We run the national post's parcel hubs, where pallets are still pulled by hand between the docks and the sorting lines.
We want an autonomous low-lift pallet truck that a worker can also drive on foot, and will buy it by open tender.

1. Load: 2,000 kg, centred 600 mm from the heel of the forks, picked up from the floor.
2. Pallets: EN 13698-1, entered from the 800 mm side. There are 600 mm between the outer blocks, a 145 mm middle block, and openings 100 mm high.
3. Lift: at least 100 mm, level, within 8 s at full load.
4. Travel: at least 1.3 m/s laden on level concrete, short dock ramps of 5%, and a stop within 1.2 m on the level.
5. Size: at most 2,300 mm long, 900 mm wide and 2,300 mm high, turning within a 2,100 mm radius.
6. Mass: at most 650 kg unladen, for our goods lifts.
7. Energy: 24 V, to suit our chargers. One charge lasts 8 hours, with the truck moving half the time and laden for half of that.
8. Guidance: no tape, wires or reflectors in our buildings.
9. Safety: EN ISO 3691-4. An emergency stop must be in reach from either side.
10. Manual use: one key changes the mode. The hand control must survive a person leaning on it with 800 N.
11. Knocks: a worker's push of 300 N at shoulder height must bend nothing.
12. Service: load wheels changed on site with hand tools. Wearing parts must be standard sizes, sold by more than one maker.
13. Quantity and price: 200 a year for four years, at no more than €28,000 each. Price weighs most in the award, and the first truck must pass a witnessed load test.

# The design

**Two tonnes on a light truck**

The load is 19.6 kN, centred 600 mm from the heel, and the truck may weigh only 650 kg. A counterbalanced forklift loses at once. With the load 0.8 m ahead of its axle and its own weight 0.8 m behind, it needs about 2,000 kg of truck. So the load has to stand between wheels: a drive wheel at one end, and a load wheel inside each fork.

The pallet fixes the forks. I make them 170 mm wide and 540 mm over the outside, with 200 mm between them. That leaves 30 mm at each outer block and 27.5 mm at each side of the middle one. Lowered, their tops are at 85 mm, 15 mm under the top of the opening. Each fork is 5 mm S355 folded into a channel 58 mm deep, with two 50 by 8 mm ribs below its top. There is little height to spare for anything deeper.

**Lifting both ends level**

A separate cylinder at each load wheel would have to fit inside that channel and keep pace with the one at the heel. I use one cylinder and a linkage. The fork frame hangs on the drive frame by a crank below and two links above, all with 210 mm arms. Over 120 mm of lift they swing 16.6° each way, and the forks shift lengthwise by only 9 mm. Short levers on the crank push two rods, which swing the wheel arms down by the same height.

Load and fork frame together weigh about 22 kN. A 50 mm bore has 1,963 mm², so it gives 24.5 kN at 125 bar and 27.5 kN at the relief valve's 140 bar. At 20 mm/s that is 490 W of lifting, within a 0.8 kW power pack, and the stroke takes 6 s. A check valve holds the load, and a burst valve guards the hose.

The rods are worst off at pick-up. Each load wheel carries about 7.75 kN on a 150 mm arm, and the lever stands only 30.3 mm high: 7.75 × 150 / 30.3 ≈ 38 kN. The bush of 20 by 30 mm then sees 64 MPa. I choose solid 30 mm square bar. A plain bar one metre long buckles at π² × 210,000 × 67,500 / 1,000² ≈ 140 kN. The 20 mm neck that passes over the arm's hub lowers this, by my estimate to about 120 kN. A threaded eye in front sets each rod's length, so both forks can be levelled.

**One wheel that drives and steers**

Laden, about 8 kN stands on the drive wheel, so a bought gearbox and a 230 mm polyurethane wheel rated for 1,200 kg suit. Two sprung castors steady the truck. At 3,000 rpm and 24 to 1 the speed is π × 0.23 × 125 / 60 = 1.5 m/s. With 1.5% rolling resistance, a 5% ramp asks 2,490 × 9.81 × 0.065 × 0.115 ≈ 183 N m at the wheel. The 1.5 kW motor gives 105 N m rated and 260 N m peak, so it climbs on peak torque, and only briefly.

A motor lying on the gearbox would turn with the steering. With brake and encoder it is 306 mm long, and there are 281 mm between the hood's recess and the rear plate. I stand the motor upright on the steering axis. It stays still while the gearbox turns below it, so its leads never flex.

Turning the wheel on the spot takes about 0.7 × 8,000 × 0.075 / 4 = 105 N m. A 29 N m servo gearmotor with an 18-tooth pinion on a 96-tooth ring gives 29 × 96 / 18 × 0.95 ≈ 147 N m. The unit hangs in a sealed slewing ring. That ring's seat is in a machined drive plate on three feet, because a welded frame is never flat and would twist it.

**Seeing over people, and being driven by one**

With no tape or reflectors allowed, the truck has to recognise the building. A lidar on top, at 2,079 mm, looks over its own aerials and lamps. The control box below it stands on two cranked tube posts, set back over the battery and clear of the walking driver. A tilted scanner under the lidar and a low one under the bumper look ahead. No safety scanner covers the fork side, so in automatic travel the safety controller allows only 0.3 m/s with the forks leading, helped by photocells in the tips.

In manual the tiller steers by wire and stands still in automatic travel. It is short and never reaches past the bumper. The price is that the bumper would meet a driver's shins before the belly button meets his body, so the low scanner has to guard them. A steel core runs through both handles, so the moulded shells only pass the hands' force on to it.

**What €28,000 decides**

At 200 a year I keep to laser-cut, folded and welded plate, with no castings of my own. The hood is vacuum formed in ABS over one tool, because an injection mould of that size would weigh on 800 trucks. Only the tiller's shells and a rubber collar get moulds. Small coloured parts are printed in PA12. Motors, gearbox, hydraulics, battery, controllers and scanners are bought. The linkage turns on hardened 42CrMo4 pins in standard composite bushes, and the load wheels run on 6204 bearings.

**Cables, assembly, service**

The 24 V, 160 Ah battery rides on the fork frame. Its leads hang in free loops between glands on the two frames and take up the lift there. The slot between the rear plate and the battery box's apron stays above 26 mm through the whole stroke, so it can't trap a finger. Leads to the control box run inside the posts.

The frames are welded and coated first, then bushed, and bumper and posts are screwed on from inside. The drive goes in from above and below, the castors follow, and crank, links and cylinder join the fork frame to it. Power pack, controllers, tiller, battery, control box and hood come last. To change a load wheel, a mechanic raises and props the forks, takes off one circlip and slides out the axle.

**Check against the brief**

The changes called for below aren't in the model yet: it still has the sharp corner in the fork, no safety scanners on the fork side, no guard for the driver's shins above 0.3 m/s, and pins and steering gears made to my drawing.

- Load: missed until one corner of the fork is mended, and then to be tested. I estimate 170 MPa in the fork's top beside the heel, but about 330 MPa at one sharp corner, in steel that yields at 355. The witnessed load test must settle this, and the same for the heel wall and the battery box's top. A margin of 355 / 330 = 1.08 is too thin to lift on: that corner must first get a radius or a doubling plate. Which of them stands jolts and repeated lifts, and at what size, has to be worked out. A sensing flap stops the pallet about 39 mm short of the heel, so an evenly loaded 1,200 mm pallet is centred some 640 mm out; the test must cover that too.
- Pallets: met, with the clearances above.
- Lift: met, 120 mm in 6 s.
- Speed: met in automatic travel with the drive wheel leading, 1.5 m/s. Missed with the forks leading there, and toward the driver in manual: the safety controller holds both to 0.3 m/s. Scanners on the fork side must free the first; for the second, how to guard the driver's shins at 1.3 m/s has to be worked out. Ramp: met on peak torque; heating is to be tested.
- Stop: to be tested. The 16 N m brake gives 3.3 kN at the floor, which with rolling drag stops 2.8 kJ in 0.76 m, or about 0.9 m with reaction time.
- Size: met, 2,051 mm long at mid-lift, 796 mm wide and 2,079 mm high. Turning radius: met, about 1,865 mm, thanks to ±90° of steering.
- Mass: met on the 490 kg budget. The pieces may add up to some 550 kg, still inside the limit.
- 24 V: met. Eight hours: to be tested. The battery allows 480 W on average if it is emptied, and I expect 400 to 450 W, so the margin is thin. How much an aged battery still gives has to be worked out; if that is less than the truck draws, a larger one must go in.
- Guidance: to be tested in a hub. The lidar itself needs no tape, wires or reflectors.
- Safety standard: missed at one point, the rest to be tested. On the fork side only the low speed and the tips' photocells protect people. It needs safety scanners that cover the load's full width; where they can see past an 800 mm pallet and keep the truck within 900 mm has to be worked out, and they add to the price. Left bare, the steering pinion and its encoder's pinion could be reached in part by a 12 mm test finger, from below or through the slot between the frames, even with the hood on. So each has a fixed cover of 2 mm sheet, one welded under the servo's bracket and one screwed to the drive plate. They are open only toward the ring gear and for the encoder's lead, and no gap is wider than 8 mm.
- Emergency stops: met, one at the right of the deck, one on the box's left side and one on its back.
- One key for the mode: met. Leaning on the tiller, 800 N: to be tested.
- Push of 300 N: to be tested. The posts see only about 14 MPa, but I haven't worked out the flanks that carry them.
- Service: met for the wheel change, and for bearings, bushes and circlips. The wheels are catalogue items, whose second maker is still to be confirmed. Missed for the hardened pins and the steering's pinion and ring gear, which are made to my drawing. The pins must be cut from stock hardened shafting and the gears picked from catalogues; how such pins are held, whether their softer core stands the rods' 38 kN, and whether such gears bear the steering torque, has to be worked out.
- Price: not costed, so €28,000 isn't shown yet. Parts, labour and the added scanners must be priced before the bid. Plate work, the formed hood, the single cylinder and the bought drives serve it.

design.py (build123d, millimetres) builds the pieces and their assembly, and ends with product, the parts list, where each made piece names the folder of its shop programs. Its other words: bodies: what moves as one, the first standing still; joins: how the copies of a body hold; joints: a tree, each at 0 in the pose drawn; stops: copies that meet at the end of a range; loops: pins that close a linkage; couples: gears, screws, belts and cables; followers: pushed along until they touch; rolls: how it runs on the floor; springs: their two ends; cables: drawn only; order: each copy with the way it comes from, and how far; show: about six seconds of the product at work; along: threaded on before the wire is fixed; carries: the load of its use; yearly: how many are made in a year; spec: the ratings, loads, sizes and flows of such a product; drives: what moves each axis; tools: tool points with their payload; unit: two parts of one bought reducer or screw. Part 1 of 7:

FILE: design.py
import math
from contextlib import contextmanager
from functools import cache

from build123d import *

# x runs across the truck, y toward the fork tips, z up from the floor under the steering axis.
# Cut edges that a hand meets are broken 0.2 to 0.5 before coating: small pieces are tumbled, and longer blanks are brushed as they leave the laser; the break isn't drawn

# ---------------------------------------------------------------- drive frame
BODY_X, BODY_FRONT, BODY_CORNER = 346, -225, 75  # half width, front face, outer corner radius
SKIRT_T, SKIRT_LOW, SKIRT_HIGH = 8, 45, 280
FLANK_FRONT, FLANK_TOP = 2, 808
INNER_X = BODY_X - SKIRT_T
BASE_T, BASE_TOP = 15, 277
BASE_LOW = BASE_TOP - BASE_T
REAR_Y, REAR_T, REAR_LOW, REAR_HIGH = 130, 10, 212, 760
REAR_BACK = REAR_Y + REAR_T
SKIRT_PORT, SKIRT_EYE = (20, 134), (20, 220)  # a service window and a lashing hole in each side
BRIDGE_T, BRIDGE_TOP, BRIDGE_GAP = 12, 768, 3  # it lies on two cleats, clear of both flanks
BRIDGE_LOW = BRIDGE_TOP - BRIDGE_T
CLEAT, CLEAT_T, CLEAT_L, CLEAT_Y, CLEAT_GAUGE = 50, 6, 100, 56, 22  # EN 10056 angle
CLEAT_HOLE, BRIDGE_WASHER = 12, (8.4, 21, 4)  # each end of the bridge has 2 of play for the welded frame's width
CLEAT_SCREWS = [(CLEAT_Y + y, BRIDGE_LOW - CLEAT_GAUGE) for y in (-37, 37)]
BRIDGE_SCREWS = [(side * (INNER_X - CLEAT_GAUGE), CLEAT_Y + y) for side in (1, -1) for y in (-20, 20)]
DECK_T, DECK_BACK = 2, 122
DECK_TOP = FLANK_TOP + DECK_T
DECK_SCREWS = [(-110, 80), (110, 80)]
DECK_STOP, DECK_KEY, DECK_GAUGE = (275, 82), (-280, 70), (-205, 66)
PANEL_HOLE, GAUGE_HOLE = 22.3, 52.4  # IEC 60947-5-1 panel hole; 52 mm instrument
BUMPER_X, BUMPER_FRONT, BUMPER_BACK, BUMPER_CORNER, BUMPER_PAD = 360, -450, -237, 120, (195, 270)
BUMPER_T, BUMPER_LOW, BUMPER_HIGH = 5, 110, 250
BUMPER_SCREWS = [(215, 135), (215, 225)]
LOW_SCANNER_Y, LOW_SCANNER_Z = -340, BUMPER_LOW + 35  # the scanner, and its lead's way through the skirt
LOW_SCANNER_SCREWS = [(x, y) for x in (-46, 46) for y in (-32, 32)]
GUARD_W, GUARD_L, GUARD_LOW = 80, 84, 72  # the plate under the scanner's optic

# ---------------------------------------------------------------- hood
HOOD_X, HOOD_GAP, HOOD_LEAN, HOOD_CORNER, HOOD_EDGE, HOOD_HEEL = 343, 1, 4, 72, 52, 40
HOOD_T = 4
HOOD_DRAFT = 3  # top and sides draw toward the front
RECESS_MOUTH = (-230, 470, 296, 753, 44, 92)  # y, width, low, high, lower and upper corner radius
RECESS_FLOOR = (-155, 412, 316, 675, 28, 58)
RECESS_BLEND = 8
HOOD_CAPS, CAP_SLEEVE_L = [(-252, -122), (252, -122)], 37
HOOD_SCREW_X, HOOD_SCREW_UP = 234, 11
HOOD_FACE = Plane((0, BODY_FRONT, SKIRT_HIGH), (1, 0, 0), (0, -math.cos(math.radians(HOOD_LEAN)), math.sin(math.radians(HOOD_LEAN))))
COLLAR_NOTCH = 66

# ---------------------------------------------------------------- fork frame, heights with the forks down
LIFT_STROKE, LIFT_POSE = 120, 40
BOX_X, BOX_FRONT, HEEL_Y, BOX_LOW, BOX_TOP = 358, 135, 450, 18, 775  # its sides pass the flanks with 6 to spare
BOX_T, BOX_KNEE, BOX_SLOPE, LID_KNEE = 6, 320, 17, 330
BOX_INNER = BOX_X - BOX_T
WALL_Y, WALL_T, FLOOR_Z, FLOOR_T = 222, 12, 175, 10
APRON_Y, APRON_LOW = 174, 650  # 26 to 35 behind the rear plate all through the stroke: ISO 13854 asks 25 for a finger
VENTS, VENT_L, VENT_W, VENT_SLOPE = [(324 + 19 * k, 668 - 26 * k) for k in range(3)], 106, 10, 9
RATING_PLATE, RATING_PLATE_AT = (90, 85, 0.5), (340, 580)  # on the left side
LID_X, LID_FRONT, LID_TOP, LID_T = 310, 180, 805, 2
LID_HINGE_X, LID_HINGE_Z = 200, 733
FORK_X, FORK_W, FORK_L, FORK_TOP, FORK_DEPTH, FORK_T, FORK_R = 185, 170, 1150, 85, 58, 5, 10  # 540 over the forks and 200 between, for the 600 and 145 of an EN 13698-1 pallet
FORK_START, NOSE_L, NOSE_W, NOSE_H, NOSE_LAP, TIP_SENSOR_Z = 320, 115, 80, 45, 60, 61
RIB_X, RIB_T, RIB_H, RIB_L = 41, 8, 50, 880  # two ribs under each fork
FORK_TIP = HEEL_Y + FORK_L
FLAP_X, FLAP_LOW, FLAP_HINGE_X, FLAP_HINGE_Z, FLAP_OFF, FLAP_T = 110, 100, 65, 330, 20, 3
FLAP_SPRING_Z, FLAP_SENSOR_Z, FLAP_LIP = 250, 145, 36
BATTERY = (470, 190, 480)
BATTERY_Y, TIE_X = 336, 247
BATTERY_TOP = FLOOR_Z + FLOOR_T + BATTERY[2]
POWER_X, TAB_Z, TAB_T, GLAND_X = -190, 550, 10, -88  # the leads between the two frames
CROSSINGS = {"plus": (20, 425, POWER_X - 18, 173), "minus": (20, 555, POWER_X + 18, 188), "sensors": (12, 600, -135, 204)}  # glands' thread, z in the rear plate, x and y in the tab
BATTERY_WAYS = {"plus": (-290, 700), "minus": (-255, 735), "pilot": (-325, 700)}  # through the front wall, beside the battery
BATTERY_GLANDS = [BATTERY_WAYS["plus"], BATTERY_WAYS["minus"]]
FORK_JUNCTION_Y, FORK_JUNCTION_SCREWS = 335, [(x, y) for x in (-22, 22) for y in (-24, 24)]

# ---------------------------------------------------------------- lift linkage
CRANK_Y, CRANK_Z, CRANK_ARM, CRANK_LEVER = 269, 87, 210, (-25, -51)
CRANK_TUBE_D, CRANK_TUBE_WALL, CRANK_TUBE_X, SHAFT_D, CRANK_PIN_L, CRANK_SOCKET = 56, 16, FORK_X + 32, 25, 78, 54
THRUST_WASHER, CRANK_FLOAT, SET_SCREW_X = (26, 44, 1.5), 1, FORK_X - 8
HEEL_PLATE_X, HEEL_PLATE_T, HEEL_SEAT = CRANK_TUBE_X + THRUST_WASHER[2] + CRANK_FLOAT, 25, 28
HANGER_W, HANGER_END = 50, 22
HUB_D, HUB_WALL, HUB_RING, ARM_WEB_T = 34, 6, 22.5, 10
CHEEK_X, CHEEK_T, CHEEK_EYE, CHEEK_END, CHEEK_CROWN = 49, 20, 19, 17, (-12, -2, 16)  # inner face, thickness, radius round pivot and axle; the crown's y, z and radius
GROUND_CLEAR = 18  # under the wheel arms, with the forks down
ARM_Y, ARM_Z, ARM_L, ARM_LEVER, LEVER_END, LEVER_TAIL, WEB_NOTCH = 1250, GROUND_CLEAR + CHEEK_EYE, 150, (-12, 30.5), 15, 90, 25
PIVOT_PLATE_T, PIVOT_PLATE_L, PIVOT_NOTCH = 8, 140, (48, 16)  # the pivot's head and circlip lie within the fork's flanks
ROLLER_D, ROLLER_W, AXLE_D, AXLE_FREE = 80, 90, 20, 0.02  # g6: the axle slides through the standing rings of two 6204 bearings
EYE_T, LUG_T, LUG_GAP, PIN_HOLE, BUSH_SEAT = 20, 12, 22, 16, 18  # upper links and castor arms: a bushed eye between two lugs
ROD_W, ROD_GAP, ROD_HOLE, ROD_SEAT = 30, 32, 20, 23  # the same at the push rods and the crank's anchors; 38 kN gives 64 MPa in the bush
PIN_FREE, JIG_FREE = 0.03, 0.2  # pins slide in by hand; lugs that are reamed first and welded on a jig pin have more play
ROD_L, ROD_NECK, ROD_NECK_L, ROD_RAMP, ROD_THREAD, EYE_D, EYE_NECK, EYE_SHANK = 928, 20, 200, 30, 22, 42, 64, 48
LINK_X, LINK_Y, LINK_Z = 290, 379, 540
CYLINDER_Y, CYLINDER_Z, CYLINDER_CLOSED, CYLINDER_EYE_W = 178, 305, 325, 30
VANE_X, VANE_Z, LIFT_SWITCH_Y = 90, 480, 155  # the switches' faces stand 2 from the vane at both ends of the stroke
CRANK_TILT = math.degrees(math.asin((LIFT_POSE - LIFT_STROKE / 2) / CRANK_ARM))
ARM_TILT = math.degrees(math.asin((ROLLER_D / 2 - ARM_Z - LIFT_POSE) / ARM_L))
CRANK_RUN = CRANK_ARM * math.cos(math.radians(CRANK_TILT))
ANCHOR_Y, ANCHOR_Z = CRANK_Y - CRANK_RUN, CRANK_Z + LIFT_STROKE / 2  # the crank's pins on the drive frame
LINK_ANCHOR = (LINK_Y - CRANK_RUN, LINK_Z + LIFT_STROKE / 2)
RAISED = Pos(0, 0, LIFT_POSE)
CRANK_AT = RAISED * Pos(0, CRANK_Y, CRANK_Z) * Rot(CRANK_TILT, 0, 0)
ARM_AT = RAISED * Pos(0, ARM_Y, ARM_Z) * Rot(ARM_TILT, 0, 0)
ROD_FRONT, ROD_BACK = (CRANK_AT * Pos(0, *CRANK_LEVER)).position, (ARM_AT * Pos(0, *ARM_LEVER)).position
ROD_SPAN = (ROD_BACK - ROD_FRONT).length
ROD_AT = Pos(ROD_FRONT) * Rot(math.degrees(math.atan2(ROD_BACK.Z - ROD_FRONT.Z, ROD_BACK.Y - ROD_FRONT.Y)), 0, 0)

# ---------------------------------------------------------------- drive, steering and castors
WHEEL_D, WHEEL_W, WHEEL_PCD = 230, 75, 76
SLEW_BORE, SLEW_D, SLEW_H, SLEW_SEAT, SLEW_CLEAR = 120, 240, 28, 8, 184
DRIVE_T, DRIVE_WASHER, DRIVE_FEET = 20, (13, 24, 2.5), [(0, -138), (108, 84), (-108, 84)]  # three feet, so that the welded base plate can't twist the seat
DRIVE_TOP = BASE_TOP + DRIVE_WASHER[2] + DRIVE_T
SLEW_FREE, PILOT_FREE = 0.04, 0.02  # H7/h6 at the slewing ring, and at both ends of a pillar and the motor's pilot: together 0.05 off the axis at most
SLEW_OUTER_PCD, SLEW_INNER_PCD, MOTOR_PCD, BRAKE_PCD, ENCODER_PCD = 212, 144, 180, 112, 70
SLEW_Z = DRIVE_TOP - SLEW_SEAT
MODULE, RING_TEETH, PINION_TEETH, BACKLASH, GEAR_FACE, GEAR_HUB = 2.5, 96, 18, 0.15, 22, 3
GEAR_Z = SLEW_Z + SLEW_H
GEAR_TOP = GEAR_Z + GEAR_HUB + GEAR_FACE
MOTOR_Z, MOTOR_L, MOTOR_PILOT, BRAKE_FLANGE, BRAKE_L = GEAR_TOP + 13, 215, 110, 9, 48.4  # the motor stands still on the steering axis, so its leads never flex
MOTOR_PLATE_T, MOTOR_FEET = 10, [(x, y) for x in (-92, 92) for y in (-104, 104)]
SPACER_D, SPACER_L, SPACER_SPIGOT, SPACER_SEAT = 22, MOTOR_Z - MOTOR_PLATE_T - DRIVE_TOP, 16, 4
SPACER_SEATS = {SPACER_SPIGOT: MOTOR_FEET[::3], SPACER_SPIGOT + 0.5: MOTOR_FEET[1:3]}  # two on a diagonal locate; the other two are clear
PINION_X = MODULE * (RING_TEETH + PINION_TEETH) / 2
FIRST_STAGE, SECOND_STAGE, LAYSHAFT_X = 4.5, 16 / 3, 60
SERVO_RATIO, SERVO_Z, SERVO_PILOT, SERVO_PCD, SERVO_BRACKET_T = 50, GEAR_TOP + 14, 50, 70, 6
SERVO_FEET = [(x, y) for x in (134, 160) for y in (-88, 88)]
STEER_STOP_R, STEER_STOP_ANGLE = 134, 14  # the dowels stand 14 degrees behind the cross axis
STEER_ENCODER_SCREWS = [(-30, y) for y in (-14, 14)]
COVER_T, COVER_SCREWS = 2, [(-156, y) for y in (-40, 40)]  # fixed covers keep fingers off both steering pinions
CASTOR_X, CASTOR_Y, CASTOR_SPRING_Y, CASTOR_ARM_FRONT = 252, -15, -85, -155
CASTOR_PIVOT_Y, CASTOR_PIVOT_Z, CASTOR_SWING = -185, 65, 7  # a trailing arm: the wheel rises 17 to 24, on 520 to 720 N of preload
CASTOR_D, CASTOR_W, CASTOR_H, CASTOR_TRAIL, CASTOR_TRAVEL = 75, 32, 100, 28, 14
CASTOR_SCREWS = [(x, y) for x in (-30.75, 30.75) for y in (-25.75, 25.75)]
CASTOR_SPRING = (40, 6, BASE_LOW - CASTOR_H - LUG_T)  # outer diameter, wire, fitted length
PACK_AT, PACK_SCREWS, PACK_PORT = (255, 470), [(x, z) for x in (-60, 60) for z in (-20, 20)], (-71, -30)
ELBOW_UP, HOSE_D, HOSE_BEND, FERRULE_L = 55, 13, 100, 30  # EN 853 1SN DN 6, 225 bar
HORN_AT = (-200, -160)

# ---------------------------------------------------------------- electrics
# each unit: middle (x, z), case (width, height, depth), screw holes about its middle
HEAT_PLATE, HEAT_PLATE_T = (-330, -110, 300, 740), 8
HEAT_PLATE_SCREWS = [(-318, 312), (-121, 350), (-318, 728), (-121, 728)]
HOOD_UNITS = {
    "Traction controller": ((-220, 630), (180, 122, 50), [(x, z) for x in (-78, 78) for z in (-68, 68)]),
    "Steering controller": ((-268, 485), (110, 84, 45), [(-45, -49), (45, 49)]),
    "Junction module": ((-156, 485), (84, 84, 35), [(-32, -49), (32, 49)]),
    "Fuse holder": ((-310, 370), (36, 62, 55), [(0, -38), (0, 38)]),
    "Main contactor": ((-262, 370), (52, 62, 55), [(0, -38), (0, 38)]),
    "Branch fuses": ((-209, 370), (48, 62, 55), [(0, -38), (0, 38)]),
    "Pump contactor": ((-156, 370), (52, 62, 55), [(0, -38), (0, 38)]),
}
TRAY_X, TRAY_FRONT, TRAY_Z, TRAY_T, TRAY_SCREWS = (-90, 150), 66, 712, 2, [(-80, 745), (135, 745)]  # carries the leads across, behind the motor
EDGE_STRIP_L, EDGE_STRIP_DEPTH, EDGE_STRIP_T = 55, 6, 1  # on both ends of the tray's floor, under the leads
CHASSIS, CHASSIS_T, CHASSIS_OFF = (-255, 255, 1556, 1876), 5, 12
CHASSIS_SCREWS = [(x, z) for x in (-243, 243) for z in (1568, 1864)]
BOX_UNITS = {
    "Computer": ((120, 1785), (200, 120, 60), [(x, z) for x in (-85, 85) for z in (-67, 67)]),
    "Network switch": ((160, 1630), (120, 80, 35), [(-45, -47), (45, 47)]),
    "Safety controller": ((10, 1630), (110, 80, 60), [(-45, -47), (45, 47)]),
    "Converter": ((-160, 1630), (130, 80, 35), [(-50, -47), (50, 47)]),
    "Inertial sensor": ((-35, 1785), (40, 40, 22), [(0, -27), (0, 27)]),
}
LAMP_BOARD, LAMP_BOARD_AT, BOARD_T, BOARD_OFF = (120, 80), (-155, 1785), 1.6, 12
LAMP_BOARD_HOLES = [(x, y) for x in (-55, 55) for y in (-35, 35)]
LAMP_PLUGS = {"supply": (-36, -26), "control": (30, -26)} | {name: (14 * k - 42, 24) for k, name in enumerate(
    ["left strip", "left lamp", "left laser", "right laser", "right lamp", "right strip", "pilot lamp"])}
TILLER_PLUGS = {"bus": (0, -32), "accelerator": (0, 32), "right rocker": (15, -16), "left rocker": (-15, -16), "horn": (15, 18), "switch": (-15, 18)}
TILLER_BOARD, TILLER_BOARD_W, TILLER_BOARD_V = (42, 76), 208, 24
TILLER_BOARD_HOLES = [(x, y) for x in (-16.5, 16.5) for y in (-33.5, 33.5)]

# ---------------------------------------------------------------- gantry
POST_W, POST_D, POST_WALL, POST_CORNER, POST_BEND = 40, 100, 3, 6, 250
POST_LOW, POST_KNEE, POST_HIGH, POST_Y, POST_STEP, POST_CAP_T = 353, 945, 1902, 48, 319, 3
PAD_T, PAD_W, PAD_H, PAD_OFF, PAD_SCREWS, POST_WAY = 12, 80, 360, -15, (-150, -60, 60, 150), 24  # the posts' fastening
POST_X = BODY_X + PAD_T + POST_W / 2
CAB_FRONT, CAB_BACK, CAB_LOW, CAB_TOP, CAB_T, CAB_SIDE_T = 140, 385, 1532, 1900, 2, 3
CAB_X, CAB_MID = BODY_X - CAB_SIDE_T, (CAB_LOW + CAB_TOP) / 2
PADS = [(POST_Y, 540), (POST_Y + POST_STEP, CAB_MID)]
DOOR_GAP, DOOR_WASHER_T, DOOR_DEPTH, DOOR_PIVOT = 3, 2.6, 20, (-317, 150)  # the washers leave room for the powder coat
SCREEN, SCREEN_Z, BEZEL, BEZEL_Z, SCREEN_CUTOUT = (322, 183), 1701, (346, 224), 1710, (296, 170)
SCREEN_SCREWS = [(x, BEZEL_Z + z) for x in (-162, 162) for z in (-103, 103)]
READER, READER_Z, READER_SCREW_X = (148, 52), 1570, 58
LOCK_AT, PILOT_LAMP_AT = (276, 1679), (200, 1610)
STRIP_Y, STRIP_EAR_Y, STRIP_EARS = 150, 182, (-150, 150)
BACK_STOP, LEFT_STOP = (295, 1610), (262, 1690)
FLOOR_PLUG, FLOOR_PLUG_AT = 20, (0, 300)
GREEN_LAMPS, AERIALS = [(-328, 188), (328, 188)], [(-175, 300), (175, 300)]
CORNER_X, CORNER_W, CORNER_FRONT, CORNER_L, CORNER_H, CORNER_T, LASER_Z = 282, 46, 150, 200, 98, 2, 38
CORNER_PATH = [(0, 0), (0, CORNER_H), (50, CORNER_H), (CORNER_L, CORNER_H - 28), (CORNER_L, 0)]
CORNER_SLOT = (150, 66, 64, 14)  # middle (y, z), length and width, along the roof's slope
CORNER_SCREWS = [(x, y) for x in (-12, 12) for y in (17, CORNER_L + 14)]
HEAD_X, HEAD_FRONT, HEAD_BACK, HEAD_TOP, HEAD_FASCIA, HEAD_T = 122, 150, 335, 2029, 1962, 3
HEAD_SCREWS = [(x, y) for x in (-139, 139) for y in (185, 315)]
HEAD_SLOT = (205, 2008, 80, 12)  # in each leg: middle (y, z), length and width
FASCIA_SCREW, LEG_SCREWS = (87, 1986), [(175, 1976), (175, 1942)]  # (x, z) in each end of the fascia, (y, z) in each leg
LIDAR_Y, LIDAR_D, LIDAR_H, LIDAR_PCD = 258, 76, 50, 56
SCANNER_TILT, SCANNER_KNEE, SCANNER_BRACKET_SCREWS = 20, 218, [(-22, 188), (22, 188)]
SCANNER_AT = Pos(0, SCANNER_KNEE, HEAD_TOP - 2 * HEAD_T) * Rot(SCANNER_TILT, 0, 0)
SCANNER_SCREWS = [(-22, -34), (22, -34)]
ROOF_WAY, SCANNER_WAY = (0, 312), (-120, -170)

# ---------------------------------------------------------------- tiller; arm and head in their own axes: x across, v to the rear, w up the arm
HOUSING_LOW, HOUSING_HIGH, HOUSING_D, HOUSING_PCD = 752, 839, 62, 84
SWIVEL_STEP, SWIVEL_DOWEL, SWIVEL_DOWEL_R = 831, (10, 18), 27  # a dowel under the foot meets a step on the housing, a quarter turn each way
BEARINGS_Z, SPINDLE_LOW, SPINDLE_BORE, SPINDLE_FLAT = (756, 812), 703, 12, 8.5
COLLAR_D, COLLAR_H = 122, 40
FOOT_Z, FOOT_X, FOOT_T, FOOT_BASE_D, FOOT_BASE_T = 850, 32.5, 6, 92, 10  # foot and arm are bent and welded plate
DISC_Z, DISC_R, DISC_T, DISC_LUG, SENSOR_POST_R, SENSOR_POST_ANGLE, SPRING_POST_X = 744, 30, 6, 34, 56, 104, 50
SPRING_Z, SPRING_SEAT_D, SPRING_SEAT_T, MANDREL_D, SENSOR_HUB_D = DISC_Z - 17.5, 56, 9.5, 41.5, 28
FRICTION_RING = (42, 58, 2.4)  # between the disc and the housing; it damps the swivel with about 0.5 N m
TILLER_Z, TILLER_LEAN, TILLER_SWING = 985, 15, 70
TILLER_X, TILLER_T, TILLER_BACK, TILLER_NECK, TILLER_KNUCKLE, TILLER_HEEL, TILLER_END = 38, 4, 28, -26, (-54, 50), -36, 160
TILLER_TAPER_END, TILLER_TOE = 102, (-40, TILLER_HEEL + 8)
ARCH_W, ARCH_TOP, ARCH_LOW = 56, 18, 34  # the arched opening in the arm's front, measured down from the knuckle
LIP_BRACE_W, LIP_BRACE = 35, 25
TILLER_AT = Pos(0, 0, TILLER_Z) * Rot(TILLER_LEAN, 0, 0)
GAS_FOOT, GAS_W = (-19, TILLER_Z - 26), 120
CAM_R, CAM_ANGLES = 28, (32, 70)  # the lobe on the foot keeps the tiller switch on while the arm is 17 to 55 degrees down
GRIP_D, GRIP_BEND, GRIP_END, GRIP_PATH = 30, 42, 71, [(78, 274), (86, 274), (185, 248), (160, 158), (104, 136), (75, 136)]
SHELL_ROWS = [(100, 43, -32, 33, 8), (165, 44, -39, 36, 10), (235, 45, -46, 38, 15), (290, 44.5, -46, 37, 16), (314, 43, -41, 31, 16)]  # w, half width, front, back, corner
WING_ROWS, WING_SLOPE = [(30, 116, 27), (76, 115, 24), (107, 118, 20)], 37  # x, lower edge, half depth
SHELL_T, SHELL_DRAFT, THROTTLE_W, BELLY_TRAVEL = 3, 2, 274, 4
SHELL_FILLET, RIB_FILLET, BOSS_FILLET = SHELL_T / 2, 1, 0.5  # in the corner between two walls, and at the roots of ribs and bosses
THROTTLE_WAY, THROTTLE_WAY_X = 9, 45.5  # the hole for the throttle's shaft, and where its core ends
SHUT_OFF = 4  # the lean of an opening's edge, where the mould's core shuts on its cavity
BELLY_LEG_X, BELLY_LEG_V, BELLY_LEG_LOW, LEG_GUIDE_W = (26, 38), (-20, 12), 244, 250  # two legs guide the belly button over 64
SHELL_SCREWS = [(side * x, w) for side in (1, -1) for x, w in ((58, 140), (88, 160), (172, 201), (105, 269))]
ACCELERATOR_SCREWS = [(-26, THROTTLE_W - 9), (26, THROTTLE_W - 9)]
HEAD_MOUNTS, TILLER_SWITCH_SCREWS = [(31, 212), (-31, 212)], [(-27, 44), (-27, 58)]
CORE_T, CORE_W, CORE_LOW, CORE_HIGH, CORE_WING, CORE_HOLE = 12, 18, 132, 169, 98, 8  # the steel inside the handles
ROCKER_AT = Pos(76, 0, 203) * Rot(0, WING_SLOPE, 0)

# ---------------------------------------------------------------- hinges and fasteners
HINGE_L, HINGE_LEAF, HINGE_T, HINGE_R, HINGE_HOLES = 60, 30, 7, 8, [(-18, 18), (18, 18)]
CLEAR = {3: 3.4, 4: 4.5, 5: 5.5, 6: 6.6, 8: 9, 10: 11, 12: 13.5}
CIRCLIPS = {16: (1, 15.2, 1.1, 3.7, 2.2), 20: (1.2, 19, 1.3, 4, 2.6), 25: (1.2, 23.9, 1.3, 4.4, 3)}  # DIN 471: thickness, groove, slot, lug, back
CLINCH = {4: (5.4, 7.9, 2), 6: (8.7, 11, 4)}  # self-clinching nuts: hole, body, height
GLANDS = {12: (18, 21, 7), 20: (25, 27, 8)}  # EN 62444 cable glands: spanner, height, thread in the wall
PIN_PLAY, PIN_END = 1.5, 2.5  # room beside a circlip for plate, welding and powder
PIN_SHIMS, PIN_SHIM_T, ROLLER_SHIM_T = {16: 22, 20: 28, 25: 35}, 1.2, 3.7  # DIN 988; at assembly each is picked to leave 0.3
PIN_HEAD, PIN_HEAD_T, PIN_FLAT, PIN_STOP = 3, 3, 0.5, (18, 6, 4)  # how far a head and its flat stand beyond the shank; the welded stop's length, width and thickness
DOWEL_TIGHT = 0.03  # seats of dowels and ground shafts are reamed under size

X, Y, Z = Vector(1, 0, 0), Vector(0, 1, 0), Vector(0, 0, 1)
CUT, KEEP = Mode.SUBTRACT, Mode.INTERSECT
SIDES = (("right", 1), ("left", -1))


# ================================================================ features that many pieces share
def tan(angle):
    return math.tan(math.radians(angle))


def ring_of(pcd, count, first=0):
    """Points evenly spaced on a pitch circle."""
    turns = [math.radians(first + 360 * k / count) for k in range(count)]
    return [(pcd / 2 * math.cos(a), pcd / 2 * math.sin(a)) for a in turns]


def outline(*corners):
    """A face through corners (u, v) or (u, v, radius)."""
    spots, runs = [Vector(*c[:2]) for c in corners], []
    for k, corner in enumerate(corners):
        here, radius = spots[k], corner[2] if len(corner) > 2 else 0
        back, on = (spots[k - 1] - here).normalized(), (spots[(k + 1) % len(spots)] - here).normalized()
        half = math.radians(back.get_angle(on)) / 2
        reach = radius / math.tan(half)
        runs.append((here + back * reach, here + (back + on).normalized() * (radius / math.sin(half) - radius), here + on * reach) if radius else (here,))
    edges = []
    for run, following in zip(runs, runs[1:] + runs[:1]):
        if len(run) == 3:
            edges.append(Edge.make_three_point_arc(*run))
        if (following[0] - run[-1]).length > 1e-6:
            edges.append(Edge.make_line(run[-1], following[0]))
    face = Face(Wire(edges))
    return face if face.normal_at().Z > 0 else -face


def hull(*rounds):
    """A face wrapped round circles (u, v, radius), given anticlockwise; radius 0 is a corner."""
    normals, edges = [], []
    for a, b in zip(rounds, rounds[1:] + rounds[:1]):
        normals.append(math.atan2(b[1] - a[1], b[0] - a[0]) - math.acos((a[2] - b[2]) / math.dist(a[:2], b[:2])))
    rim = lambda c, angle: Vector(c[0] + c[2] * math.cos(angle), c[1] + c[2] * math.sin(angle))
    for k, circle in enumerate(rounds):
        start, end = normals[k - 1], normals[k]
        if circle[2]:
            edges.append(Edge.make_three_point_arc(rim(circle, start), rim(circle, start + (end - start) % math.tau / 2), rim(circle, end)))
        edges.append(Edge.make_line(rim(circle, end), rim(rounds[(k + 1) % len(rounds)], end)))
    return Face(Wire(edges))


def strip(t, r, *path):
    """The section of bent sheet: metal of thickness t lies to the left of the path, with inner radius r at each bend."""
    spots = [Vector(*p) for p in path]
    lefts = [Z.cross((b - a).normalized()) for a, b in zip(spots, spots[1:])]
    near, far = [], []
    for k, spot in enumerate(spots):
        before, after = lefts[max(k - 1, 0)], lefts[min(k, len(lefts) - 1)]
        turn, other = before.cross(after).Z, spot + (before + after) * (t / (1 + before.dot(after)))
        near.append((spot.X, spot.Y, 0 if abs(turn) < 1e-9 else r + t * (turn > 0)))
        far.append((other.X, other.Y, 0 if abs(turn) < 1e-9 else r + t * (turn < 0)))
    return outline(*near, *far[::-1])


def fold(plane, a, b, angle, t, r):
    """Adds a bend along a to b on a sheet that stands on the plane, to the right of that line. Gives the flange's plane: x from a to b, y outward."""
    a, b, up = plane.from_local_coords(a), plane.from_local_coords(b), plane.z_dir
    along = (b - a).normalized()
    axis = Axis(a + up * (t + r), along) if angle > 0 else Axis(a - up * r, -along)
    add(Solid.revolve(Face(Wire.make_polygon([a, b, b + up * t, a + up * t])), abs(angle), axis))
    return Plane(axis.position + (a - axis.position).rotate(axis, abs(angle)), along, up.rotate(axis, abs(angle)))


def seat(at, way=Z, x=None):
    """A place whose z points along way."""
    way = Vector(way).normalized()
    return Location(Plane(Vector(at), x if x is not None else (X if abs(way.X) < 0.9 else Y), way))


def block(x0, x1, y0, y1, z0, z1, mode=Mode.ADD, corner=0, about=Axis.Z):
    box = Solid.make_box(abs(x1 - x0), abs(y1 - y0), abs(z1 - z0), Plane((min(x0, x1), min(y0, y1), min(z0, z1))))
    add(box.fillet(corner, box.edges().filter_by(about)) if corner else box, mode=mode)


def pegs(spots, way, d, length, mode=Mode.ADD):
    with Locations(*[seat(spot, way) for spot in spots]):
        Cylinder(d / 2, length, align=(Align.CENTER, Align.CENTER, Align.MIN), mode=mode)


def holes(spots, way, d, depth):
    pegs(spots, way, d, depth, CUT)


def level(spots, z):
    return [(x, y, z) for x, y in spots]


def discs(spots, d, mode=CUT):
    with Locations(*spots):
        Circle(d / 2, mode=mode)


def window(u0, u1, v0, v1, r=0, mode=CUT):
    add(outline((u0, v0, r), (u1, v0, r), (u1, v1, r), (u0, v1, r)), mode=mode)


def panel(u0, u1, v0, v1, r=0):
    window(u0, u1, v0, v1, r, Mode.ADD)


def turned(*profile, at=Location(), mode=Mode.ADD):
    """Revolves corners (radius, z) or (radius, z, fillet) about z."""
    add(at * Solid.revolve(Plane.XZ * outline(*profile), 360, Axis.Z), mode=mode)


def hexagon(across, z, height, mode=Mode.ADD):
    add(Solid.extrude(Pos(0, 0, z) * outline(*ring_of(across / math.cos(math.pi / 6), 6)), Z * height), mode=mode)


def xz_at(y):
    """A sketch plane across the truck at y; it extrudes toward the front."""
    return Plane.XZ.offset(-y)


def gear(teeth):
    """Involute teeth of 20 degrees, one of them on +x."""
    pitch = MODULE * teeth / 2
    base, root, tip = pitch * math.cos(math.radians(20)), pitch - 1.25 * MODULE, pitch + MODULE
    involute = lambda r: math.sqrt((r / base) ** 2 - 1) - math.acos(base / r)
    half = lambda r: (math.pi * MODULE / 2 - BACKLASH) / (2 * pitch) + involute(pitch) - involute(max(r, base))
    at = lambda r, a: Vector(r * math.cos(a), r * math.sin(a))
    low, edges = max(base, root), []
    for k in range(teeth):
        mid, step = math.tau * k / teeth, math.tau / teeth
        for side in (-1, 1):
            edges.append(Edge.make_three_point_arc(*[at(r, mid + side * half(r)) for r in (low, pitch, tip)]))
            if low > root:
                edges.append(Edge.make_line(at(root, mid + side * half(low)), at(low, mid + side * half(low))))
        edges.append(Edge.make_three_point_arc(at(tip, mid - half(tip)), at(tip, mid), at(tip, mid + half(tip))))
        edges.append(Edge.make_three_point_arc(at(root, mid + half(low)), at(root, mid + step / 2), at(root, mid + step - half(low))))
    face = Face(Wire.combine(edges)[0])
    return face if face.normal_at().Z > 0 else -face


def pad_holes(pad):
    y, z = PADS[pad]
    return [(y + PAD_OFF, z + dz) for dz in PAD_SCREWS]


def pad_way(pad):
    return (PADS[pad][0] + PAD_OFF, PADS[pad][1])


def hinge_holes(x, z, leaf):
    """The holes under the upper (1) or lower (-1) leaves of the hinges at +x and -x."""
    return [(side * x + dx, z + leaf * dz) for side in (1, -1) for dx, dz in HINGE_HOLES]


def unit_holes(units):
    return [(x + dx, z + dz) for (x, z), _, screws in units.values() for dx, dz in screws]


STEER_STOPS = [(side * x, y) for side in (1, -1) for x, y in ring_of(2 * STEER_STOP_R, 1, STEER_STOP_ANGLE)]
SENSOR_POSTS = [(x, side * y) for side in (1, -1) for x, y in ring_of(2 * SENSOR_POST_R, 1, SENSOR_POST_ANGLE)]
LIFT_SWITCHES = [(VANE_X, VANE_Z), (VANE_X, VANE_Z + LIFT_STROKE)]
FOOT_BACK = (TILLER_AT * Pos(0, TILLER_BACK - TILLER_T, TILLER_HEEL)).position  # where the upright arm bears on its foot
ARCH_FOOT = Vector(TILLER_KNUCKLE) + (Vector(TILLER_TOE) - Vector(TILLER_KNUCKLE)).normalized() * ARCH_LOW
ARM_FRONT = strip(TILLER_T, TILLER_T, (TILLER_NECK, TILLER_END), (TILLER_NECK, TILLER_TAPER_END), TILLER_KNUCKLE, (ARCH_FOOT.X, ARCH_FOOT.Y))
LIP_TOP = (TILLER_AT * Rot(TILLER_SWING, 0, 0) * (Plane.YZ * ARM_FRONT)).bounding_box().min.Z  # where the lowered arm's knuckle lands


# ================================================================ drive frame
@cache
def make_skirt():
    """One rolled plate: the skirt round the drive wheel, and the flanks that carry the posts."""
    with BuildPart() as skirt:
        with BuildSketch(Plane.XY.offset(SKIRT_LOW)):
            add(strip(SKIRT_T, BODY_CORNER - SKIRT_T, (-BODY_X, REAR_BACK), (-BODY_X, BODY_FRONT), (BODY_X, BODY_FRONT), (BODY_X, REAR_BACK)))
        extrude(amount=SKIRT_HIGH - SKIRT_LOW)
        for x in (INNER_X, -BODY_X):
            with BuildSketch(Plane.YZ.offset(x)):
                add(outline((FLANK_FRONT, SKIRT_LOW), (REAR_BACK, SKIRT_LOW), (REAR_BACK, FLANK_TOP, 10), (FLANK_FRONT, FLANK_TOP), (FLANK_FRONT, SKIRT_HIGH, HOOD_HEEL + HOOD_GAP),
                            (-2 * HOOD_HEEL, SKIRT_HIGH), (-2 * HOOD_HEEL, SKIRT_LOW)))
            extrude(amount=SKIRT_T)
        with BuildSketch(Plane.YZ):
            discs(pad_holes(0), CLEAR[10], Mode.ADD)
            discs([pad_way(0)], POST_WAY, Mode.ADD)
            discs(CLEAT_SCREWS, 8, Mode.ADD)
            discs([SKIRT_EYE], 16, Mode.ADD)
            with Locations(SKIRT_PORT):
                RectangleRounded(40, 32, 5)
        extrude(amount=BODY_X, both=True, mode=CUT)
        holes([(side * x, BODY_FRONT, z) for side in (1, -1) for x, z in BUMPER_SCREWS], Y, CLEAR[10], SKIRT_T)
        holes([(0, BODY_FRONT, LOW_SCANNER_Z)], Y, POST_WAY, SKIRT_T)
    return skirt.part


@cache
def make_base_plate():
    inner = BODY_CORNER - SKIRT_T
    with BuildPart() as plate:
        with BuildSketch():
            add(outline((-INNER_X, BODY_FRONT + SKIRT_T, inner), (INNER_X, BODY_FRONT + SKIRT_T, inner), (INNER_X, REAR_Y), (-INNER_X, REAR_Y)))
            discs([(0, 0)], SLEW_CLEAR)
            discs([HORN_AT], 8)
            discs(STEER_STOPS, 12 - DOWEL_TIGHT)
            discs(DRIVE_FEET + [(CASTOR_X, CASTOR_SPRING_Y), (-CASTOR_X, CASTOR_SPRING_Y)], 12)
            discs([SCANNER_WAY], POST_WAY)  # way for the low scanner's lead
        extrude(amount=BASE_T)
    return plate.part


@cache
def make_rear_plate():
    with BuildPart() as plate:
        with BuildSketch(Plane.XZ):
            panel(-INNER_X, INNER_X, REAR_LOW, REAR_HIGH)
            add(outline((-68, 338, 20), (68, 338, 20), (68, 635, 10), (105, 635, 10), (105, REAR_HIGH), (-68, REAR_HIGH)), mode=CUT)  # way to the cylinder's ports and its upper pin
            for d, z, _, _ in CROSSINGS.values():
                discs([(GLAND_X, z)], d)
            discs(HEAT_PLATE_SCREWS + TRAY_SCREWS, 6)
            discs([(PACK_AT[0] + x, PACK_AT[1] + z) for x, z in PACK_SCREWS], 8)
            discs(LIFT_SWITCHES, 12)
        extrude(amount=REAR_T)
    return plate.part


def lug(t, hole, *rounds):
    """A plate round a pin on the x axis."""
    with BuildPart() as plate:
        with BuildSketch(Plane.YZ):
            add(hull(*rounds))
            discs([(0, 0)], hole)
        extrude(amount=t / 2, both=True)
    return plate.part


@cache
def make_hanger():
    """A flat bar under the base plate; two carry the crank."""
    with BuildPart() as bar:
        with BuildSketch(Plane.YZ):
            panel(-HANGER_W / 2, HANGER_W / 2, -HANGER_END, BASE_LOW - ANCHOR_Z)
            discs([(0, 0)], ROD_SEAT)
        extrude(amount=ROD_W / 2, both=True)
    return bar.part


@cache
def make_castor_hanger():
    """Stands behind the skirt's face, and carries a castor arm."""
    face = BODY_FRONT + SKIRT_T - CASTOR_PIVOT_Y
    return lug(EYE_T, BUSH_SEAT, (0, 0, 19), (face, 50, 0), (face, -19, 0))


@cache
def make_cylinder_foot():
    return lug(LUG_T, SHAFT_D, (0, 0, 26), (REAR_BACK - CYLINDER_Y, 26, 0), (REAR_BACK - CYLINDER_Y, -85, 0))


@cache
def make_front_link_lug():
    return lug(LUG_T, PIN_HOLE, (0, 0, 20), (REAR_BACK - LINK_ANCHOR[0], 32, 0), (REAR_BACK - LINK_ANCHOR[0], -32, 0))


GUIDE_D, GUIDE_WALL, GUIDE_L = 22, 4, CASTOR_SPRING[2] - CASTOR_TRAVEL


@cache
def make_spring_guide():
    with BuildPart() as guide:
        with BuildSketch():
            Circle(GUIDE_D / 2)
            Circle(GUIDE_D / 2 - GUIDE_WALL, mode=CUT)
        extrude(amount=GUIDE_L)
    return guide.part


@cache
def make_hood_tab():
    with BuildPart() as tab:
        with BuildSketch():
            add(outline((-12, 0.3 - HOOD_SCREW_UP), (12, 0.3 - HOOD_SCREW_UP), (12, 10, 6), (-12, 10, 6)))
            discs([(0, 0)], 5)
        extrude(amount=-6)
    return tab.part


def bumper_plan(wall):
    x, front, back = BUMPER_X - wall, BUMPER_FRONT + wall, BUMPER_BACK - wall
    return outline((-x, front, BUMPER_CORNER - wall), (x, front, BUMPER_CORNER - wall), (x, back, 13 - wall), (-x, back, 13 - wall))


@cache
def make_bumper_band():
    """Rolled at its front corners; its ends are bent in to the pads."""
    with BuildPart() as band:
        with BuildSketch(Plane.XY.offset(BUMPER_LOW)):
            add(bumper_plan(0))
            add(bumper_plan(BUMPER_T), mode=CUT)
            window(-BUMPER_PAD[0], BUMPER_PAD[0], BUMPER_BACK - 2 * BUMPER_T, BODY_FRONT)
        extrude(amount=BUMPER_HIGH - BUMPER_LOW)
    return band.part


@cache
def make_bumper_floor():
    with BuildPart() as floor:
        with BuildSketch():
            add(bumper_plan(BUMPER_T))
            discs([(0, LOW_SCANNER_Y)], 66)
            discs([(x, LOW_SCANNER_Y + y) for x, y in LOW_SCANNER_SCREWS], 5)
        extrude(amount=BUMPER_T)
    return floor.part


@cache
def make_scanner_guard():
    """Hangs under the bumper and stands out past the optic; its leg lies in the scanner's blind quarter."""
    half = GUARD_L / 2
    with BuildPart() as guard:
        with BuildSketch(Plane.YZ):
            add(strip(BUMPER_T, BUMPER_T, (-half, GUARD_LOW), (half, GUARD_LOW), (half, BUMPER_LOW)))
        extrude(amount=GUARD_W / 2, both=True)
        fillet(guard.faces().sort_by(Axis.Y)[0].edges().filter_by(Axis.Z), 30)
    return guard.part


@cache
def make_bumper_pad():
    with BuildPart() as pad:
        with BuildSketch(Plane.XZ):
            panel(*BUMPER_PAD, BUMPER_LOW, BUMPER_HIGH, 4)
            discs(BUMPER_SCREWS, 10)
        extrude(amount=(BODY_FRONT - BUMPER_BACK) / 2, both=True)
    return pad.part


@cache
def make_bridge_cleat():
    """An angle that is screwed inside a flank; its heel is the z axis."""
    with BuildPart() as cleat:
        with BuildSketch():
            panel(0, CLEAT, 0, CLEAT)
            window(CLEAT_T, CLEAT, CLEAT_T, CLEAT)
        extrude(amount=CLEAT_L / 2, both=True)
        holes([(0, CLEAT_GAUGE, y - CLEAT_Y) for y, _ in CLEAT_SCREWS], X, CLEAR[8], CLEAT_T)
        holes([(CLEAT_GAUGE, 0, y - CLEAT_Y) for _, y in BRIDGE_SCREWS[:2]], Y, CLEAT_HOLE, CLEAT_T)
    return cleat.part


@cache
def make_bridge():
    """Spans the flanks; carries the tiller and the deck, and on two arms the top of the hood."""
    x, front, back = INNER_X - BRIDGE_GAP, CLEAT_Y - CLEAT_L / 2, DECK_BACK - 5
    half = [(x, back, 4), (x, front, 4), (284, -25, 20), (270, -142, 15), (234, -142, 15), (220, -35, 20), (50, -66, 40)]
    with BuildPart() as bridge:
        with BuildSketch(Plane.XY.offset(BRIDGE_LOW)):
            add(outline(*half, *[(-p[0], *p[1:]) for p in half[::-1]]))
            discs([(0, 0)], HOUSING_D + 0.4)
            discs(BRIDGE_SCREWS, 8)
            discs(ring_of(HOUSING_PCD, 4, 45) + HOOD_CAPS + DECK_SCREWS, 6)
            discs(SENSOR_POSTS + [(SPRING_POST_X, 0)], 5)
            discs([DECK_STOP], 46)  # the stop button's contacts
            discs([DECK_KEY, DECK_GAUGE], 28)  # leads
        extrude(amount=BRIDGE_T)
    return bridge.part


@cache
def make_deck():
    with BuildPart() as deck:
        with BuildSketch(Plane.YZ):
            add(strip(DECK_T, DECK_T, (DECK_BACK, REAR_HIGH + 3), (DECK_BACK, DECK_TOP), (FLANK_FRONT, DECK_TOP)))
        extrude(amount=BODY_X, both=True)
        for side in (1, -1):  # the flange hangs between the flanks
            block(side * (INNER_X - 1), side * BODY_X, DECK_BACK - 3 * DECK_T, DECK_BACK, REAR_HIGH, DECK_TOP, CUT)
        for spots, d in (([(0, 0)], COLLAR_NOTCH), (DECK_SCREWS, CLEAR[6]), ([DECK_STOP, DECK_KEY], PANEL_HOLE), ([DECK_GAUGE], GAUGE_HOLE)):
            holes(level(spots, FLANK_TOP), Z, d, DECK_T)
    return deck.part


def recess_section(y, wall):
    """The outline of the hood's recess at y, moved out by the wall square to each of its slopes."""
    run = RECESS_FLOOR[0] - RECESS_MOUTH[0]
    _, width, low, high, lower, upper = [a + (b - a) * (y - RECESS_MOUTH[0]) / run for a, b in zip(RECESS_MOUTH, RECESS_FLOOR)]
    side, down, up = [wall * math.hypot(1, (RECESS_FLOOR[k] - RECESS_MOUTH[k]) / n / run) for k, n in ((1, 2), (2, 1), (3, 1))]
    x, low, high, lower, upper = width / 2 + side, low - down, high + up, lower + wall, upper + wall * 1.15
    return outline((-x, low, lower), (x, low, lower), (x, high, upper), (-x, high, upper))

@cache
def hood_body(wall=0, low=SKIRT_HIGH + HOOD_GAP, back=0):
    """The hood's outer shape, or with a wall the room inside it. Top and sides draw toward the front."""
    far, skin = -300, HOOD_FACE.offset(-wall)
    front = lambda z: skin.origin.Y + (z - skin.origin.Z) * tan(HOOD_LEAN)
    with BuildPart() as body:
        with BuildSketch(Plane.YZ):
            add(outline((back, low), *[(y, DECK_TOP - wall + y * tan(HOOD_DRAFT)) for y in (back, far)], (far, low)))
        extrude(amount=2 * HOOD_X, both=True)
        with BuildSketch(Plane.YZ):
            add(outline((back, low), (back, 900), (front(900), 900), (front(low), low)))
        extrude(amount=2 * HOOD_X, both=True, mode=KEEP)
        with BuildSketch():
            add(outline(*[(side * (HOOD_X - wall + y * tan(HOOD_DRAFT)), y) for side, y in ((1, back), (-1, back), (-1, far), (1, far))]))
        extrude(amount=900, mode=KEEP)
        fillet([e for e in body.edges() if e.center().Y < -150 and abs(e.center().X) > 300 and e.length > 400], HOOD_CORNER - wall)
        fillet([e for e in body.faces().sort_by(Axis.Z)[-1].edges() if e.center().Y < back - 1], HOOD_EDGE - wall)
        for y in (RECESS_MOUTH[0], RECESS_FLOOR[0] + wall):
            with BuildSketch(xz_at(y)):
                add(recess_section(y, wall))
        loft(ruled=True, mode=CUT)
        fillet(body.faces().filter_by(Plane.XZ).sort_by(Axis.Y)[0].edges(), RECESS_BLEND + wall)
        fillet(body.faces().filter_by(HOOD_FACE)[0].inner_wires()[0].edges(), RECESS_BLEND - wall)
    return body.part


@cache
def make_hood():
    with BuildPart() as hood:
        add(hood_body())
        add(hood_body(HOOD_T, SKIRT_HIGH - 10, 10), mode=CUT)
        with BuildSketch(Plane.YZ):  # its sides are rounded at the lower rear corner
            low = SKIRT_HIGH + HOOD_GAP
            panel(-HOOD_HEEL, 0, low, low + HOOD_HEEL)
            discs([(-HOOD_HEEL, low + HOOD_HEEL)], 2 * HOOD_HEEL)
        extrude(amount=BODY_X, both=True, mode=CUT)
        holes([(0, 0, DECK_TOP)], -Z, COLLAR_NOTCH, 3 * HOOD_T)
        holes(level(HOOD_CAPS, DECK_TOP), -Z, 17, 4 * HOOD_T)
        holes([HOOD_FACE.from_local_coords((side * HOOD_SCREW_X, HOOD_SCREW_UP)) for side in (1, -1)], -HOOD_FACE.z_dir, CLEAR[6], HOOD_T + 0.5)  # room for the plastic to grow
    return hood.part


HOOD_CAP_Z = DECK_TOP + HOOD_CAPS[0][1] * tan(HOOD_DRAFT)


@cache
def make_hood_cap():
    """A dished cap on the hood's top; its stem stands on the bridge, round a steel sleeve that takes the screw's load."""
    with BuildPart() as cap:
        turned((0, 0), (23, 0), (22, 7, 2), (16, 7, 2), (11, 3), (0, 3), at=Rot(HOOD_DRAFT, 0, 0))
        pegs([(0, 0, 1)], -Z, 15, 1 + HOOD_CAP_Z - BRIDGE_TOP)
        floor = BRIDGE_TOP + CAP_SLEEVE_L - HOOD_CAP_Z
        holes([(0, 0, floor)], Z, 13, 6)
        holes([(0, 0, floor)], -Z, 8.3, 60)
    return cap.part


# ================================================================ castors and steering
@cache
def make_castor_arm():
    """About the castor's swivel axis."""
    spring, front, shift = CASTOR_SPRING_Y - CASTOR_Y, CASTOR_ARM_FRONT - CASTOR_Y, 7
    with BuildPart() as arm:
        with BuildSketch():
            add(outline((-45, 40, 12), (-45, -40, 15), (-30, front, 6), (30, front, 6), (45, -40, 15), (45, 40, 12)))
            discs(CASTOR_SCREWS, 8)
            with Locations((0, spring + shift / 2)):  # the guide bolt shifts in it as the arm swings
                SlotOverall(CLEAR[12] + shift, CLEAR[12], rotation=90, mode=CUT)
        extrude(amount=LUG_T)
    return arm.part


@cache
def make_castor_lug():
    under, front = CASTOR_H - CASTOR_PIVOT_Z, CASTOR_ARM_FRONT - CASTOR_PIVOT_Y
    return lug(LUG_T, PIN_HOLE, (0, 0, 18), (front + 50, under - 8, 0), (front + 50, under, 0), (front - 8, under, 0))


def coil(outer, wire, length):
    with BuildPart() as spring:
        turned((outer / 2 - wire, 0), (outer / 2, 0), (outer / 2, length), (outer / 2 - wire, length))
    return spring.part


FLAP_SPRING, BELLY_SPRING = (14, 1.2, FLAP_OFF - FLAP_T), (8, 0.8, 31)


@cache
def make_castor_spring():
    return coil(*CASTOR_SPRING)


@cache
def make_flap_spring():
    return coil(*FLAP_SPRING)


@cache
def make_belly_spring():
    return coil(*BELLY_SPRING)


GEAR_H, GEAR_TIP, SPIGOT = GEAR_HUB + GEAR_FACE, MODULE * (RING_TEETH / 2 + 1), 3
RING_BLANK = [(36, -SPIGOT), (SLEW_BORE / 2 - 0.83, -SPIGOT), (SLEW_BORE / 2 - 0.03, 0.8 - SPIGOT), (SLEW_BORE / 2 - 0.03, 0), (84, 0), (84, GEAR_HUB), (GEAR_TIP, GEAR_HUB), (GEAR_TIP, GEAR_H), (36, GEAR_H)]
PINION_FACE, PINION_BORE, KEY_W, KEYWAY_W, KEYWAY_TO = GEAR_FACE + 4, 16, 5, 5.06, 10.3


@cache
def make_ring_gear():
    """Nitrided, to bear the hardened pinion; spigots into the slewing ring."""
    with BuildPart() as ring:
        turned(*RING_BLANK)
        with BuildSketch(Plane.XY.offset(-SPIGOT)):
            add(gear(RING_TEETH))
        extrude(amount=GEAR_H + SPIGOT, mode=KEEP)
        holes(level(ring_of(SLEW_INNER_PCD, 6), GEAR_H), -Z, CLEAR[8], GEAR_H)
        holes(level(ring_of(SLEW_INNER_PCD, 6), GEAR_H), -Z, 14, 9)
    return ring.part


@cache
def make_pinion():
    with BuildPart() as pinion:
        with BuildSketch():
            add(gear(PINION_TEETH))
            discs([(0, 0)], PINION_BORE)
            window(0, KEYWAY_TO, -KEYWAY_W / 2, KEYWAY_W / 2)  # DIN 6885 keyway, D10
        extrude(amount=PINION_FACE)
    return pinion.part


@cache
def make_drive_plate():
    """Carries slewing ring, motor and steering drive. It is never welded, and all its seats are cut in one set-up."""
    with BuildPart() as plate:
        with BuildSketch():
            add(outline((0, -158, 60), (186, -104, 12), (186, 106, 12), (110, 124, 20), (-114, 124, 20), (-186, 22, 12), (-186, -22, 12), (-106, -124, 20)))
            discs([(0, 0)], SLEW_CLEAR)
            discs(DRIVE_FEET, CLEAR[12])
            discs(ring_of(SLEW_OUTER_PCD, 8, 22.5) + SERVO_FEET, 8)
            discs(MOTOR_FEET, 10)
            discs([(x - PINION_X, y) for x, y in STEER_ENCODER_SCREWS] + COVER_SCREWS, 5)
        extrude(amount=DRIVE_T)
        holes([(0, 0, DRIVE_T)], -Z, SLEW_D + SLEW_FREE, SLEW_SEAT)
        for d, spots in SPACER_SEATS.items():
            holes(level(spots, DRIVE_T), -Z, d, SPACER_SEAT)
    return plate.part


SPIGOT_R, SPIGOT_END = (SPACER_SPIGOT - PILOT_FREE) / 2, SPACER_L / 2 + SPACER_SEAT - 0.5
SPACER_END = [(SPACER_D / 2, SPACER_L / 2), (SPIGOT_R, SPACER_L / 2), (SPIGOT_R, SPIGOT_END - 0.6), (SPIGOT_R - 0.6, SPIGOT_END), (CLEAR[10] / 2, SPIGOT_END)]


@cache
def make_motor_spacer():
    """A pillar with a spigot at each end, which sets the motor plate over the slewing ring."""
    return both_ends(SPACER_END)


@cache
def make_motor_plate():
    """Stands on four pillars over the ring gear; their seats and the motor's are cut in one set-up."""
    x, y = [size + 16 for size in MOTOR_FEET[-1]]
    with BuildPart() as plate:
        with BuildSketch():
            RectangleRounded(2 * x, 2 * y, 16)
            window(-45, 45, 100, 2 * y, 12)  # room for the cylinder's elbow
            window(101, 2 * x, -46, 46, 6)  # and for the servo's bracket
            discs([(0, 0)], MOTOR_PILOT)
            discs(ring_of(MOTOR_PCD, 4, 45), 8)
            discs(MOTOR_FEET, CLEAR[10])
        extrude(amount=MOTOR_PLATE_T)
        for d, spots in SPACER_SEATS.items():
            holes(level(spots, 0), Z, d, SPACER_SEAT)
    return plate.part


@cache
def make_servo_bracket():
    t, r, leg, foot, near, far = SERVO_BRACKET_T, 8, 54, 104, 122, 190
    with BuildPart() as bracket:
        with BuildSketch(Plane.YZ.offset(near)):
            add(strip(t, r, (-foot, DRIVE_TOP), (-leg, DRIVE_TOP), (-leg, SERVO_Z - t), (leg, SERVO_Z - t), (leg, DRIVE_TOP), (foot, DRIVE_TOP)))
        extrude(amount=far - near)
        with BuildSketch(Plane.XY.offset(SERVO_Z - t)):
            add(outline((near, -38), (near, 38), (106, 38, 8), (106, -38, 8)))
        extrude(amount=t)
        holes([(PINION_X, 0, SERVO_Z)], -Z, SERVO_PILOT + 0.6, t)  # the mesh is set by shifting the bracket
        holes([(PINION_X + x, y, SERVO_Z) for x, y in ring_of(SERVO_PCD, 4, 45)], -Z, 5, t)
        holes(level(SERVO_FEET, DRIVE_TOP), Z, CLEAR[8], t)
    return bracket.part


@cache
def make_pinion_cover():
    """Closes in the steering pinion under the servo's bracket; it is open only toward the ring gear."""
    near, far, half, low = 120, 178, 38, DRIVE_TOP + 2
    with BuildPart() as cover:
        with BuildSketch(Plane.XY.offset(low)):
            add(strip(COVER_T, COVER_T, (near, -half), (far, -half), (far, half), (near, half)))
        extrude(amount=SERVO_Z - SERVO_BRACKET_T - low)
    return cover.part
